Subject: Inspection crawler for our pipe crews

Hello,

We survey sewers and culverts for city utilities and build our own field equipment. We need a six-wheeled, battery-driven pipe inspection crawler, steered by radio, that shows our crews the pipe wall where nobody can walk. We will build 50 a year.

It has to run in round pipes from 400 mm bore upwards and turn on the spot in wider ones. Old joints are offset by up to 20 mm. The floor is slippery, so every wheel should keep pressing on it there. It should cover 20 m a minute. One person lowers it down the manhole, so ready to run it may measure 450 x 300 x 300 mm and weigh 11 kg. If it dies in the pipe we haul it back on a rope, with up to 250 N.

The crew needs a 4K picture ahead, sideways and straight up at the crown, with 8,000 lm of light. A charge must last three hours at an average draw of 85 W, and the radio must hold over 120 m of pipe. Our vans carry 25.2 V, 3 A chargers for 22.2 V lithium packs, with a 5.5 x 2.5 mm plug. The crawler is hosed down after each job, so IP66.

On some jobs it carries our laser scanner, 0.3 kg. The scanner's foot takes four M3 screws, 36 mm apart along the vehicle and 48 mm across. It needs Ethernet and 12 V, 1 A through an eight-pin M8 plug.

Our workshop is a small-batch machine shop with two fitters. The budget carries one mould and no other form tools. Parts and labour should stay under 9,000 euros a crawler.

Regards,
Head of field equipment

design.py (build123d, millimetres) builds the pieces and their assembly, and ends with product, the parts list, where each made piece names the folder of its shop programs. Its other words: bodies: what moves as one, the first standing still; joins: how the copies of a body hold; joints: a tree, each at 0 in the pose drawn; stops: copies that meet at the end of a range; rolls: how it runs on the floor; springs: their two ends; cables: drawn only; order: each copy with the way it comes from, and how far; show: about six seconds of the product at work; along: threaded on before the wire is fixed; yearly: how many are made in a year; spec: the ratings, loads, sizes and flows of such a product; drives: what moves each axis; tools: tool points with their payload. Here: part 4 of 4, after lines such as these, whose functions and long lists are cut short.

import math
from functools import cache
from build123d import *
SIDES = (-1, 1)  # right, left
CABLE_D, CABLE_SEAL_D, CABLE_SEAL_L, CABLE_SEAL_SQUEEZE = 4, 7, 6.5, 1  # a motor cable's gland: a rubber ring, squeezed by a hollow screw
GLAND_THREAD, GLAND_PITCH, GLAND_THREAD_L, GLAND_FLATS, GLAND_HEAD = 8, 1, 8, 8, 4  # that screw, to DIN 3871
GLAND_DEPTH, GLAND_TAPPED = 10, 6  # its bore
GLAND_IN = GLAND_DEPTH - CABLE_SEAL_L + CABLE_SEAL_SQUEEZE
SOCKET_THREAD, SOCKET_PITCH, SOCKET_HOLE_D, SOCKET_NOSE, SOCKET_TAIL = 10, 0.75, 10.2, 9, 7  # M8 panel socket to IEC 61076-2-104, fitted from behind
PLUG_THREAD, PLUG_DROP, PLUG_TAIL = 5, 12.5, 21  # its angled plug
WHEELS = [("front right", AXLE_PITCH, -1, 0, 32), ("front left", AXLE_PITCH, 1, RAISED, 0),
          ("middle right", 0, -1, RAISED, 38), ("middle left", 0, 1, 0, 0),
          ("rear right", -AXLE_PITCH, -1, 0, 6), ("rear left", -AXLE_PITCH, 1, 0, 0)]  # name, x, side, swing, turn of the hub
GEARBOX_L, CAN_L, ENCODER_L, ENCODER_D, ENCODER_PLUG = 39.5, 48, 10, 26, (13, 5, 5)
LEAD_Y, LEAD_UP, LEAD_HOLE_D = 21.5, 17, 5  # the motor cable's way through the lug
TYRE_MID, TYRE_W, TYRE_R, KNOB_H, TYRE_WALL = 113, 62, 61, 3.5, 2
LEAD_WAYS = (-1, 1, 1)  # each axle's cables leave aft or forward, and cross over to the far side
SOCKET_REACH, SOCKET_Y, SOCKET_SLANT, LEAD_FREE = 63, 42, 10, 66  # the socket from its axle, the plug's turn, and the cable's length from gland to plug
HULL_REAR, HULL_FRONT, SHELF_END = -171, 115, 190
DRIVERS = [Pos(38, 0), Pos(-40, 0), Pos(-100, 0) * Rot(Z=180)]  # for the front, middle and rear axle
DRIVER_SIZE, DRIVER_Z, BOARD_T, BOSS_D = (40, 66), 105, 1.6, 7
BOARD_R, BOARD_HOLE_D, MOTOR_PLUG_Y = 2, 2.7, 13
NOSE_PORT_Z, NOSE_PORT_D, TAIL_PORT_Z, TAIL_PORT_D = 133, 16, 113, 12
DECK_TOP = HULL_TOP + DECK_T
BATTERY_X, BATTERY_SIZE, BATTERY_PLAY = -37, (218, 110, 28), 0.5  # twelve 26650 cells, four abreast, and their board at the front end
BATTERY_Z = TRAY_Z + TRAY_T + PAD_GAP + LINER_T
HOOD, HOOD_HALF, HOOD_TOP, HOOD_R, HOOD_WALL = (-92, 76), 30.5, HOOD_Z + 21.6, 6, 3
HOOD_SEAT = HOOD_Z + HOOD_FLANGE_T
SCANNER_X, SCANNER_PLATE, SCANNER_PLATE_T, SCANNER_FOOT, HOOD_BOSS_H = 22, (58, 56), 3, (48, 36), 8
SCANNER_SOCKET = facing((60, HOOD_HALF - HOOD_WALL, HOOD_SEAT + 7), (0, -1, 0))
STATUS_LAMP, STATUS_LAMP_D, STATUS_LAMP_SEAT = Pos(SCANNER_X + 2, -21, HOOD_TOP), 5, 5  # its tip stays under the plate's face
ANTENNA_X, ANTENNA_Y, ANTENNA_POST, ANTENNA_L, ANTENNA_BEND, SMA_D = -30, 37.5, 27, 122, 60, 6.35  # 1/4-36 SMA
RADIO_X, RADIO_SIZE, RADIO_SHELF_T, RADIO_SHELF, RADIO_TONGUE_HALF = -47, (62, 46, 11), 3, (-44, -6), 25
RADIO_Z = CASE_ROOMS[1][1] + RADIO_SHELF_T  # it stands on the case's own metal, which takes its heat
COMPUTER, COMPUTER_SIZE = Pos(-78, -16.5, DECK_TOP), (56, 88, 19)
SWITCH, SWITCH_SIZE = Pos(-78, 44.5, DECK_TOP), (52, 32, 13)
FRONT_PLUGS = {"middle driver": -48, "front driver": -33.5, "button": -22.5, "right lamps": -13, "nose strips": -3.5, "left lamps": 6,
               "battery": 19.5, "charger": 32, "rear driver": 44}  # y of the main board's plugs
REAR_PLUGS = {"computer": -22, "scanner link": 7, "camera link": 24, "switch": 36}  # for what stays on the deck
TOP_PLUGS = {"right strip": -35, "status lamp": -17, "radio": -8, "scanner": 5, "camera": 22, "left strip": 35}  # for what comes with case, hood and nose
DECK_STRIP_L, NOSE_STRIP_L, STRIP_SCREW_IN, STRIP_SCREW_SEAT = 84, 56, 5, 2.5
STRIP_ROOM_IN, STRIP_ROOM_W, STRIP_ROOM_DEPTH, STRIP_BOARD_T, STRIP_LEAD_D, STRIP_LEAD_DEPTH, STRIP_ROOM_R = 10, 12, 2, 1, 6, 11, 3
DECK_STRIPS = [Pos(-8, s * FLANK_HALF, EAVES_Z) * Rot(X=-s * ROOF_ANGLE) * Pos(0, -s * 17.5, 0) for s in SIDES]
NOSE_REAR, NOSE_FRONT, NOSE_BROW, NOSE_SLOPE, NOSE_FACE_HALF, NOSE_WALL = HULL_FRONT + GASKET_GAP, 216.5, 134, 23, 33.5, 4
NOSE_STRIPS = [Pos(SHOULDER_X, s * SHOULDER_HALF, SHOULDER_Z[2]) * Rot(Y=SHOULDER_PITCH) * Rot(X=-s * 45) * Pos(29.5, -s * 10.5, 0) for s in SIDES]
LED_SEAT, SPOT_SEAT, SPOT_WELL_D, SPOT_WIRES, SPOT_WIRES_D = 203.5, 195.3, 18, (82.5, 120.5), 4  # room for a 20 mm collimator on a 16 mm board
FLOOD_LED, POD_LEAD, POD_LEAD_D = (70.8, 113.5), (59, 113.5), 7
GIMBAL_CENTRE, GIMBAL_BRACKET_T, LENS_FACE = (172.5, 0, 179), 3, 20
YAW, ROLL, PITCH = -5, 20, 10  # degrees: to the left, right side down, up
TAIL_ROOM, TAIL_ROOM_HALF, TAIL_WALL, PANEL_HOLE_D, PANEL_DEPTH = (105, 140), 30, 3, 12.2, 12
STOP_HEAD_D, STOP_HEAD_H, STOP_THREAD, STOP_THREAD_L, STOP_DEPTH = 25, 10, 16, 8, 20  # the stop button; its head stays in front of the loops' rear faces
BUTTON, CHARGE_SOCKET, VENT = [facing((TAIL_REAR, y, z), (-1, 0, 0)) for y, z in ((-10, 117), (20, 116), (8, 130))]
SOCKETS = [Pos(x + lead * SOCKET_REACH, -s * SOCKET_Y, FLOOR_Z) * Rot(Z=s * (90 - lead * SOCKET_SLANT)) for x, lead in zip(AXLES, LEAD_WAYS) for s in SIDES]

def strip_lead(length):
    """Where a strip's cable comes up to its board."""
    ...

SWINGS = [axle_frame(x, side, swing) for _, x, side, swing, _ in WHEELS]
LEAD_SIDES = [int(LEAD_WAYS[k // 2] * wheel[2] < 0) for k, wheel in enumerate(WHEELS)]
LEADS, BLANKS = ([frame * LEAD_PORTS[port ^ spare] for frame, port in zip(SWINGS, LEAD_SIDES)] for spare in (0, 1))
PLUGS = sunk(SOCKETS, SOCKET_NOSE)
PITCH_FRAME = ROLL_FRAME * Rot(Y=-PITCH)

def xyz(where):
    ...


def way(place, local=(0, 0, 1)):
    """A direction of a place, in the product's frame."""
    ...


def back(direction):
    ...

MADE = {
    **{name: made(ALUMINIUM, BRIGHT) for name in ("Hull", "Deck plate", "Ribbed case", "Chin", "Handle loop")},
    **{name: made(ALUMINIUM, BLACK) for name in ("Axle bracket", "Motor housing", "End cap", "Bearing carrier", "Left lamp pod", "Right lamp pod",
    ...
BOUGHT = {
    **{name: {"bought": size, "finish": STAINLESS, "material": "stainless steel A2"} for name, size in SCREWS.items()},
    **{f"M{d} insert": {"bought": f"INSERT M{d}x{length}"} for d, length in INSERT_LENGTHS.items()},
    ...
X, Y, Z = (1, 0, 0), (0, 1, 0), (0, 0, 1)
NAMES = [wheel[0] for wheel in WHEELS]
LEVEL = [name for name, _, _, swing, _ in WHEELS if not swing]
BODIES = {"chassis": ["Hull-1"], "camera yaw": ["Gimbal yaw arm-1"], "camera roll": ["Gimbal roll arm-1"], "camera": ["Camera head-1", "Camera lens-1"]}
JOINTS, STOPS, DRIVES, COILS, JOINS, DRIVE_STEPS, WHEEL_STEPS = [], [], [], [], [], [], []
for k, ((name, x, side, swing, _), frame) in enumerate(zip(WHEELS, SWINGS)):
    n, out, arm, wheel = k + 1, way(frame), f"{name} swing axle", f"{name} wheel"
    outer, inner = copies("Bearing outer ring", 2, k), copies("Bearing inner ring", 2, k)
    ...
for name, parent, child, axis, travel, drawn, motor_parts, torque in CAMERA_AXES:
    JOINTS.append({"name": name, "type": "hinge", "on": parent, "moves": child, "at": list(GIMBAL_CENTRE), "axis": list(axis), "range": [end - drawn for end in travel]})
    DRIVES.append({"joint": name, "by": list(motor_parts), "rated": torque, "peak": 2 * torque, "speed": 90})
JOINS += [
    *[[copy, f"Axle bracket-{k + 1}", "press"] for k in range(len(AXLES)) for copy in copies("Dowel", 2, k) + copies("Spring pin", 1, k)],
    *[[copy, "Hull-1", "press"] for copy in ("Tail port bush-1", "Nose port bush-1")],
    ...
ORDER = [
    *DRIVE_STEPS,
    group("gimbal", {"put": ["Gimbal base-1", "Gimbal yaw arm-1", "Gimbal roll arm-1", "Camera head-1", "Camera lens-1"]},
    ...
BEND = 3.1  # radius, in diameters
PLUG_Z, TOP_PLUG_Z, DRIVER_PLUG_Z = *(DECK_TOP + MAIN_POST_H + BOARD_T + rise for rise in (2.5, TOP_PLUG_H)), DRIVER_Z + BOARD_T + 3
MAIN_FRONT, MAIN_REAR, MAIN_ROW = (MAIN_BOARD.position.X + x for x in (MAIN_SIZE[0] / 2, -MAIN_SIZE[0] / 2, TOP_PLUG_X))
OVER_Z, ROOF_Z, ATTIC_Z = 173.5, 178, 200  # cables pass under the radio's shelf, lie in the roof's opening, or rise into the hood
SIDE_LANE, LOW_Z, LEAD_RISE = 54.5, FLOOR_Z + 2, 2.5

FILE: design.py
# Service loops in the bay before the battery, as the x of the bend from the plug, the corners between, and the x of the bend into the lane, pack or nose port.
# With them deck and case lift 65 together, and tip up to free the battery; the nose's leads give 80, so that the stout ones are taut first.
SERVICE_LOOPS = {
    "front driver": [69, (100, -35, 127), 92], "middle driver": [70, (98, -32, 106), 97], "rear driver": [85, (78, 39, 118), 91],
    "battery": [70, (90, 25, 139), (89, -8, 101), 95], "button": [83, (76, -11, 111), 95], "charger": [77, (93, 14, 106), 91],
    "right lamps": [73, (78, -24, 124), (80, -50, 121), (98, -41, 151), 81], "left lamps": [70, (84, 31, 118), (85, 55, 134), (70, 36, 151), 95],
    "right nose strip": [73, (76, -8, 140), (75, -33, 113), (97, -31, 117), 92], "left nose strip": [64, (88, 6, 127), (71, 25, 113), (89, 32, 113), 99],
    "camera": [58, (57, 58, 168), (86, 46, 170), (79, -1, 164), 81],
}


def cable(d, colour, *corners):
    """Straight runs between corners, each bent to the cable's least radius."""
    points = [Vector(corner) for corner in corners]
    ways = [(b - a).normalized() for a, b in zip(points, points[1:])]
    stations = [(points[0], ways[0])]
    for corner, into, out_of in zip(points[1:], ways, ways[1:]):
        reach = BEND * d * math.tan(math.radians(into.get_angle(out_of)) / 2)
        stations += [(corner - into * reach, into), (corner + out_of * reach, out_of)]
    stations.append((points[-1], ways[-1]))
    return {"d": d, "finish": f"{colour} rubber", "through": [["chassis", xyz(point), xyz(heading)] for point, heading in stations]}


def front_plug(name, shift=0):
    return MAIN_FRONT, FRONT_PLUGS[name] + shift, PLUG_Z


def rear_plug(name):
    return MAIN_REAR, REAR_PLUGS[name], PLUG_Z


def top_plug(name, z):
    """Straight up from an upright plug."""
    return [(MAIN_ROW, TOP_PLUGS[name], height) for height in (TOP_PLUG_Z, z)]


def ahead(point, distance):
    return Vector(point) + Vector(distance, 0, 0)


def motor_cable(k):
    """From the motor's plug through the gland, and in a wide bow to the far side; the bow opens and closes as the axle swings. The left one crosses over the right."""
    arm, port, tail = f"{NAMES[k]} swing axle", LEADS[k], PLUGS[k] * Pos(PLUG_TAIL, 0, -PLUG_DROP)
    seat, mouth = ((port * Pos(0, 0, z)).position for z in (-GLAND_DEPTH, GLAND_THREAD_L + GLAND_HEAD - GLAND_IN))
    chord, side = tail.position - mouth, WHEELS[k][2]
    bow = chord.normalized().rotate(Axis.Z, 90 * side * LEAD_WAYS[k // 2]) * math.sqrt(3 * chord.length * (LEAD_FREE - chord.length) / 8)
    encoder = SWINGS[k] * Pos(SIDES[LEAD_SIDES[k]] * ENCODER_PLUG[0] / 2, LEAD_UP, LEAD_Y)
    return {"d": CABLE_D, "finish": "black rubber",
            "through": [*[[arm, xyz(point), way(port)] for point in (encoder, seat, mouth)],
                        ["chassis", xyz(mouth + chord / 2 + bow + Vector(0, 0, side * LEAD_RISE)), xyz(chord.normalized())], ["chassis", xyz(tail), way(tail, back(X))]]}


def socket_leads(k):
    """From a motor's socket along the floor to its driver."""
    board, start = DRIVERS[k // 2], (SOCKETS[k] * Pos(0, 0, SOCKET_TAIL - 2)).position
    plug, turn = (Vector((board * Pos(DRIVER_SIZE[0] / 2 + reach, 0)).position.X, math.copysign(MOTOR_PLUG_Y, start.Y), DRIVER_PLUG_Z) for reach in (0, 18))
    if k < len(SIDES):
        return cable(3, "black", start, (start.X, turn.Y, turn.Z), plug)
    return cable(3, "black", start, (start.X - 12, start.Y, LOW_Z), (turn.X + 24, start.Y, LOW_Z), (turn.X, start.Y, DRIVER_PLUG_Z), turn, plug)


def service_loop(name, start, y, z):
    """From a start that heads forward, down through the deck's hatch and round its loop, onto a line along x."""
    first_x, *between, last_x = SERVICE_LOOPS[name]
    return start, (first_x, *start[1:]), *between, (last_x, y, z)


def driver_cable(name, board, lane):
    plug = (board * Pos(0, DRIVER_SIZE[1] / 2, DRIVER_PLUG_Z)).position
    return cable(5, "red", *service_loop(name, front_plug(name), lane, DRIVER_PLUG_Z), (plug.X, lane, DRIVER_PLUG_Z), plug)


def tail_cable(name, side, end):
    y, port = side * SIDE_LANE, (HULL_REAR, -side * 1.2, TAIL_PORT_Z + side * 1.6)
    return cable(3, "grey", *service_loop(name, front_plug(name), y, LOW_Z), (-125, y, LOW_Z), (-151, side * 42, 110), (-151, *port[1:]), ahead(port, -1), ahead(end, 4.5), end)


def into_nose(name, start, y, rise):
    """Round a service loop, and forward through the nose port."""
    return *service_loop(name, start, y, NOSE_PORT_Z + rise), (NOSE_REAR + 14, y, NOSE_PORT_Z + rise)


def from_switch(y, *onward):
    """An Ethernet lead from the top of the switch."""
    x = SWITCH_FRONT - 14
    return cable(2.5, "blue", (x, y, DECK_TOP + SWITCH_SIZE[2]), (x, y, OVER_Z), *onward)


def link(name, port_y):
    """From the switch to the main board, which passes it on to an upright plug."""
    y = REAR_PLUGS[name]
    return from_switch(port_y, (MAIN_REAR - 22, y, OVER_Z), ahead(rear_plug(name), -8), rear_plug(name))


def strip_end(place, length, depth):
    return [(place * strip_lead(length) * Pos(0, 0, z)).position for z in (-depth, STRIP_BOARD_T / 2)]


def coax(side):
    """Forward in the roof's opening and back to the radio: it is mated with the hood standing beside."""
    lane, inner, low, high = side * ANTENNA_Y, side * (RADIO_TONGUE_HALF + 4.5), OVER_Z + 3, RADIO_Z + 3.5
    return cable(1.5, "black", (ANTENNA_X, lane, HOOD_SEAT - 8), (ANTENNA_X, lane, low), (COAX_TURN, lane, low), (COAX_TURN, inner, high),
                 (RADIO_FRONT - 3, inner, high), (RADIO_FRONT - 3, side * RADIO_SIZE[1] / 2, high))


COMPUTER_FRONT, SWITCH_FRONT = COMPUTER.position.X + COMPUTER_SIZE[0] / 2, SWITCH.position.X + SWITCH_SIZE[0] / 2
BATTERY_LEAD = (BATTERY_X + BATTERY_SIZE[0] / 2, -35, BATTERY_Z + 12)
RADIO_FRONT, RADIO_PLUG_Z, SCANNER_LEAD = RADIO_X + RADIO_SIZE[0] / 2, RADIO_Z + 9, (SCANNER_SOCKET * Pos(0, 0, SOCKET_TAIL)).position
STATUS_LEAD, COAX_TURN = (STATUS_LAMP * Pos(0, 0, -STATUS_LAMP_SEAT - 4)).position, 45

# Rails, all from the battery (22.2 V, 24.9 V charged) through the main board's 20 A fuse; the stop button works the main switch, and opens it when pressed:
#   drive rail, 15 A peak: behind a switch that the controller closes on the console's start command, and the watchdog or the console's stop opens; then a 6.3 A fuse and a red cable
#       (0.75 mm2 cores for the power) to each dual driver board. Each driver feeds two gear motors (limited to 2.5 A each) and reads their Hall encoders,
#       through a socket in the belly and a black eight-core cable a motor (two pins and cores to each end of the winding).
#       At a stop by the console or the watchdog the drivers stay awake on the electronics rail, go on counting, and short the windings; switched off, they leave the wheels free for recovery.
#   lamp rail, 3.5 A, fused at 5 A: a 2 A current source for each pod's LEDs in series (black cable, with the thermistor by which the controller
#       dims a pod above 70 C), a dimmer each for the nose strips and the deck strips (white cables), and the scanner's own switched converter (12 V 1 A, short-proof).
#   electronics rail, 1.3 A, fused at 3 A, stays on at such a stop: computer, Ethernet switch, radio and gimbal camera (grey cables), and the drivers' logic. Nothing of it leaves the robot.
#   5 V, from a regulator on each board: its controller, and the encoders or the status lamp.
#   charging, 25.2 V 3 A: tail socket, own fuse and diode (0.3 V), battery. Ethernet (blue) joins computer and radio to the switch, and camera and scanner
#       by way of the main board, so that each of those has one six-core cable and one plug; coax (black) feeds the antennas.
CABLES = [
    *[run(k) for run in (motor_cable, socket_leads) for k in range(len(WHEELS))],
    driver_cable("front driver", DRIVERS[0], SIDE_LANE - 5), driver_cable("middle driver", DRIVERS[1], SIDE_LANE), driver_cable("rear driver", DRIVERS[2], -SIDE_LANE),
    cable(5, "red", *service_loop("battery", front_plug("battery"), *BATTERY_LEAD[1:]), BATTERY_LEAD),
    tail_cable("button", 1, (BUTTON * Pos(0, 0, -STOP_DEPTH)).position), tail_cable("charger", -1, (CHARGE_SOCKET * Pos(0, 0, -PANEL_DEPTH)).position),
    *[cable(CABLE_D, "black", *into_nose(name, front_plug(name), s * 3.5, -3), (150, s * 55, 128), (180, s * POD_LEAD[0], POD_LEAD[1]), (LED_SEAT + 0.5, s * POD_LEAD[0], POD_LEAD[1]))
      for s, name in zip(SIDES, ("right lamps", "left lamps"))],
    *[cable(0.8, colour, (LED_SEAT + 1.2, s * (FLOOD_LED[0] + 7), FLOOD_LED[1] + 4 + gap), *[(x, s * SPOT_WIRES[0], SPOT_WIRES[1] + gap) for x in (LED_SEAT + 1.2, SPOT_SEAT + 1.6)])
      for s in SIDES for colour, gap in (("red", 0.5), ("black", -0.5))],
    *[cable(2, "white", *into_nose(name, front_plug("nose strips", s), s * 5, 1.5), *strip_end(place, NOSE_STRIP_L, 24))
      for s, name, place in zip(SIDES, ("right nose strip", "left nose strip"), NOSE_STRIPS)],
    cable(3.5, "grey", top_plug("camera", ROOF_Z)[0], *into_nose("camera", top_plug("camera", ROOF_Z)[1], 0, 3), (GIMBAL_CENTRE[0] - 20.5, 0, NOSE_PORT_Z + 3)),
    *[cable(2, "white", *top_plug(name, OVER_Z - 1), (-14, s * 50, OVER_Z - 1), *strip_end(place, DECK_STRIP_L, 27)) for s, name, place in zip(SIDES, ("right strip", "left strip"), DECK_STRIPS)],
    cable(4, "grey", rear_plug("computer"), (COMPUTER_FRONT, REAR_PLUGS["computer"], PLUG_Z)),
    cable(2, "grey", rear_plug("switch"), ahead(rear_plug("switch"), -8), (SWITCH_FRONT + 8, 38, PLUG_Z - 3), (SWITCH_FRONT, 38, PLUG_Z - 3)),
    cable(3, "blue", (COMPUTER_FRONT, 16, PLUG_Z + 3), (-38, 16, PLUG_Z + 3), (-38, 42, PLUG_Z + 2), (SWITCH_FRONT, 42, PLUG_Z + 2)),
    link("scanner link", 34), link("camera link", 48),
    from_switch(41, (MAIN_REAR - 16, 14, OVER_Z), (MAIN_ROW + 3, 14, OVER_Z), (MAIN_ROW + 3, 14, RADIO_PLUG_Z), (RADIO_FRONT, 14, RADIO_PLUG_Z)),
    cable(2, "grey", *top_plug("radio", RADIO_PLUG_Z), (RADIO_FRONT, TOP_PLUGS["radio"], RADIO_PLUG_Z)),
    cable(3.5, "grey", *top_plug("scanner", ATTIC_Z), (24, -2, ATTIC_Z), (24, -8, ROOF_Z - 1), (SCANNER_LEAD.X, -20, ROOF_Z - 1), (SCANNER_LEAD.X, -8, SCANNER_LEAD.Z), SCANNER_LEAD),
    cable(1.5, "grey", *top_plug("status lamp", ROOF_Z), (68, -25, ROOF_Z + 4), (68, -25, STATUS_LEAD.Z - 6), (STATUS_LEAD.X, STATUS_LEAD.Y, STATUS_LEAD.Z - 6), STATUS_LEAD),
    *[coax(s) for s in SIDES],
]


def drive(distance):
    return {"roll": distance, **{f"{name} wheel": round(math.degrees(distance / TYRE_R)) for name in NAMES if name not in LEVEL}}


product = {
    "name": "Six-wheeled wireless pipe inspection crawler robot",
    "yearly": 50,
    "pieces": {**{name: {"folder": name.lower().replace(" ", "_"), **piece} for name, piece in MADE.items()}, **BOUGHT},
    "bodies": BODIES,
    "joins": JOINS,
    "joints": JOINTS,
    "stops": STOPS,
    "drives": DRIVES,
    "springs": COILS,
    "rolls": {"along": list(X), "wheels": [[f"{name} wheel", f"Tyre-{k + 1}"] for k, name in enumerate(NAMES) if name in LEVEL]},
    "cables": CABLES,
    "order": ORDER,
    "tools": [{"on": "Camera lens-1", "at": xyz(PITCH_FRAME * Pos(LENS_FACE + 0.5, 0, 0)), "payload_kg": 0},
              {"on": "Scanner plate-1", "at": [SCANNER_X, 0, HOOD_TOP + SCANNER_PLATE_T], "payload_kg": 0.3}],
    "show": [
        {"move": {**{f"{name} swing axle": -swing for name, _, _, swing, _ in WHEELS if swing}, "camera roll": -ROLL}, "light": True, "seconds": 0.8},
        {"move": drive(500), "seconds": 1.6},
        {"move": {"camera yaw": 100, "camera pitch": 70}, "seconds": 1.2},
        {"move": {"camera yaw": -190, "camera pitch": 10, "camera roll": -45}, "seconds": 1.6},
        {"move": {"camera yaw": 0, "camera pitch": -30, "camera roll": -ROLL, **drive(200)}, "seconds": 1.4},
    ],
    "spec": {"size": [450, 300, 300], "grams": 11000, "ip": 66, "volts": 22.2, "watts": 85, "run_hours": 3, "use": "vehicle, outdoor, wet"},  # watts: the mean of a run
}
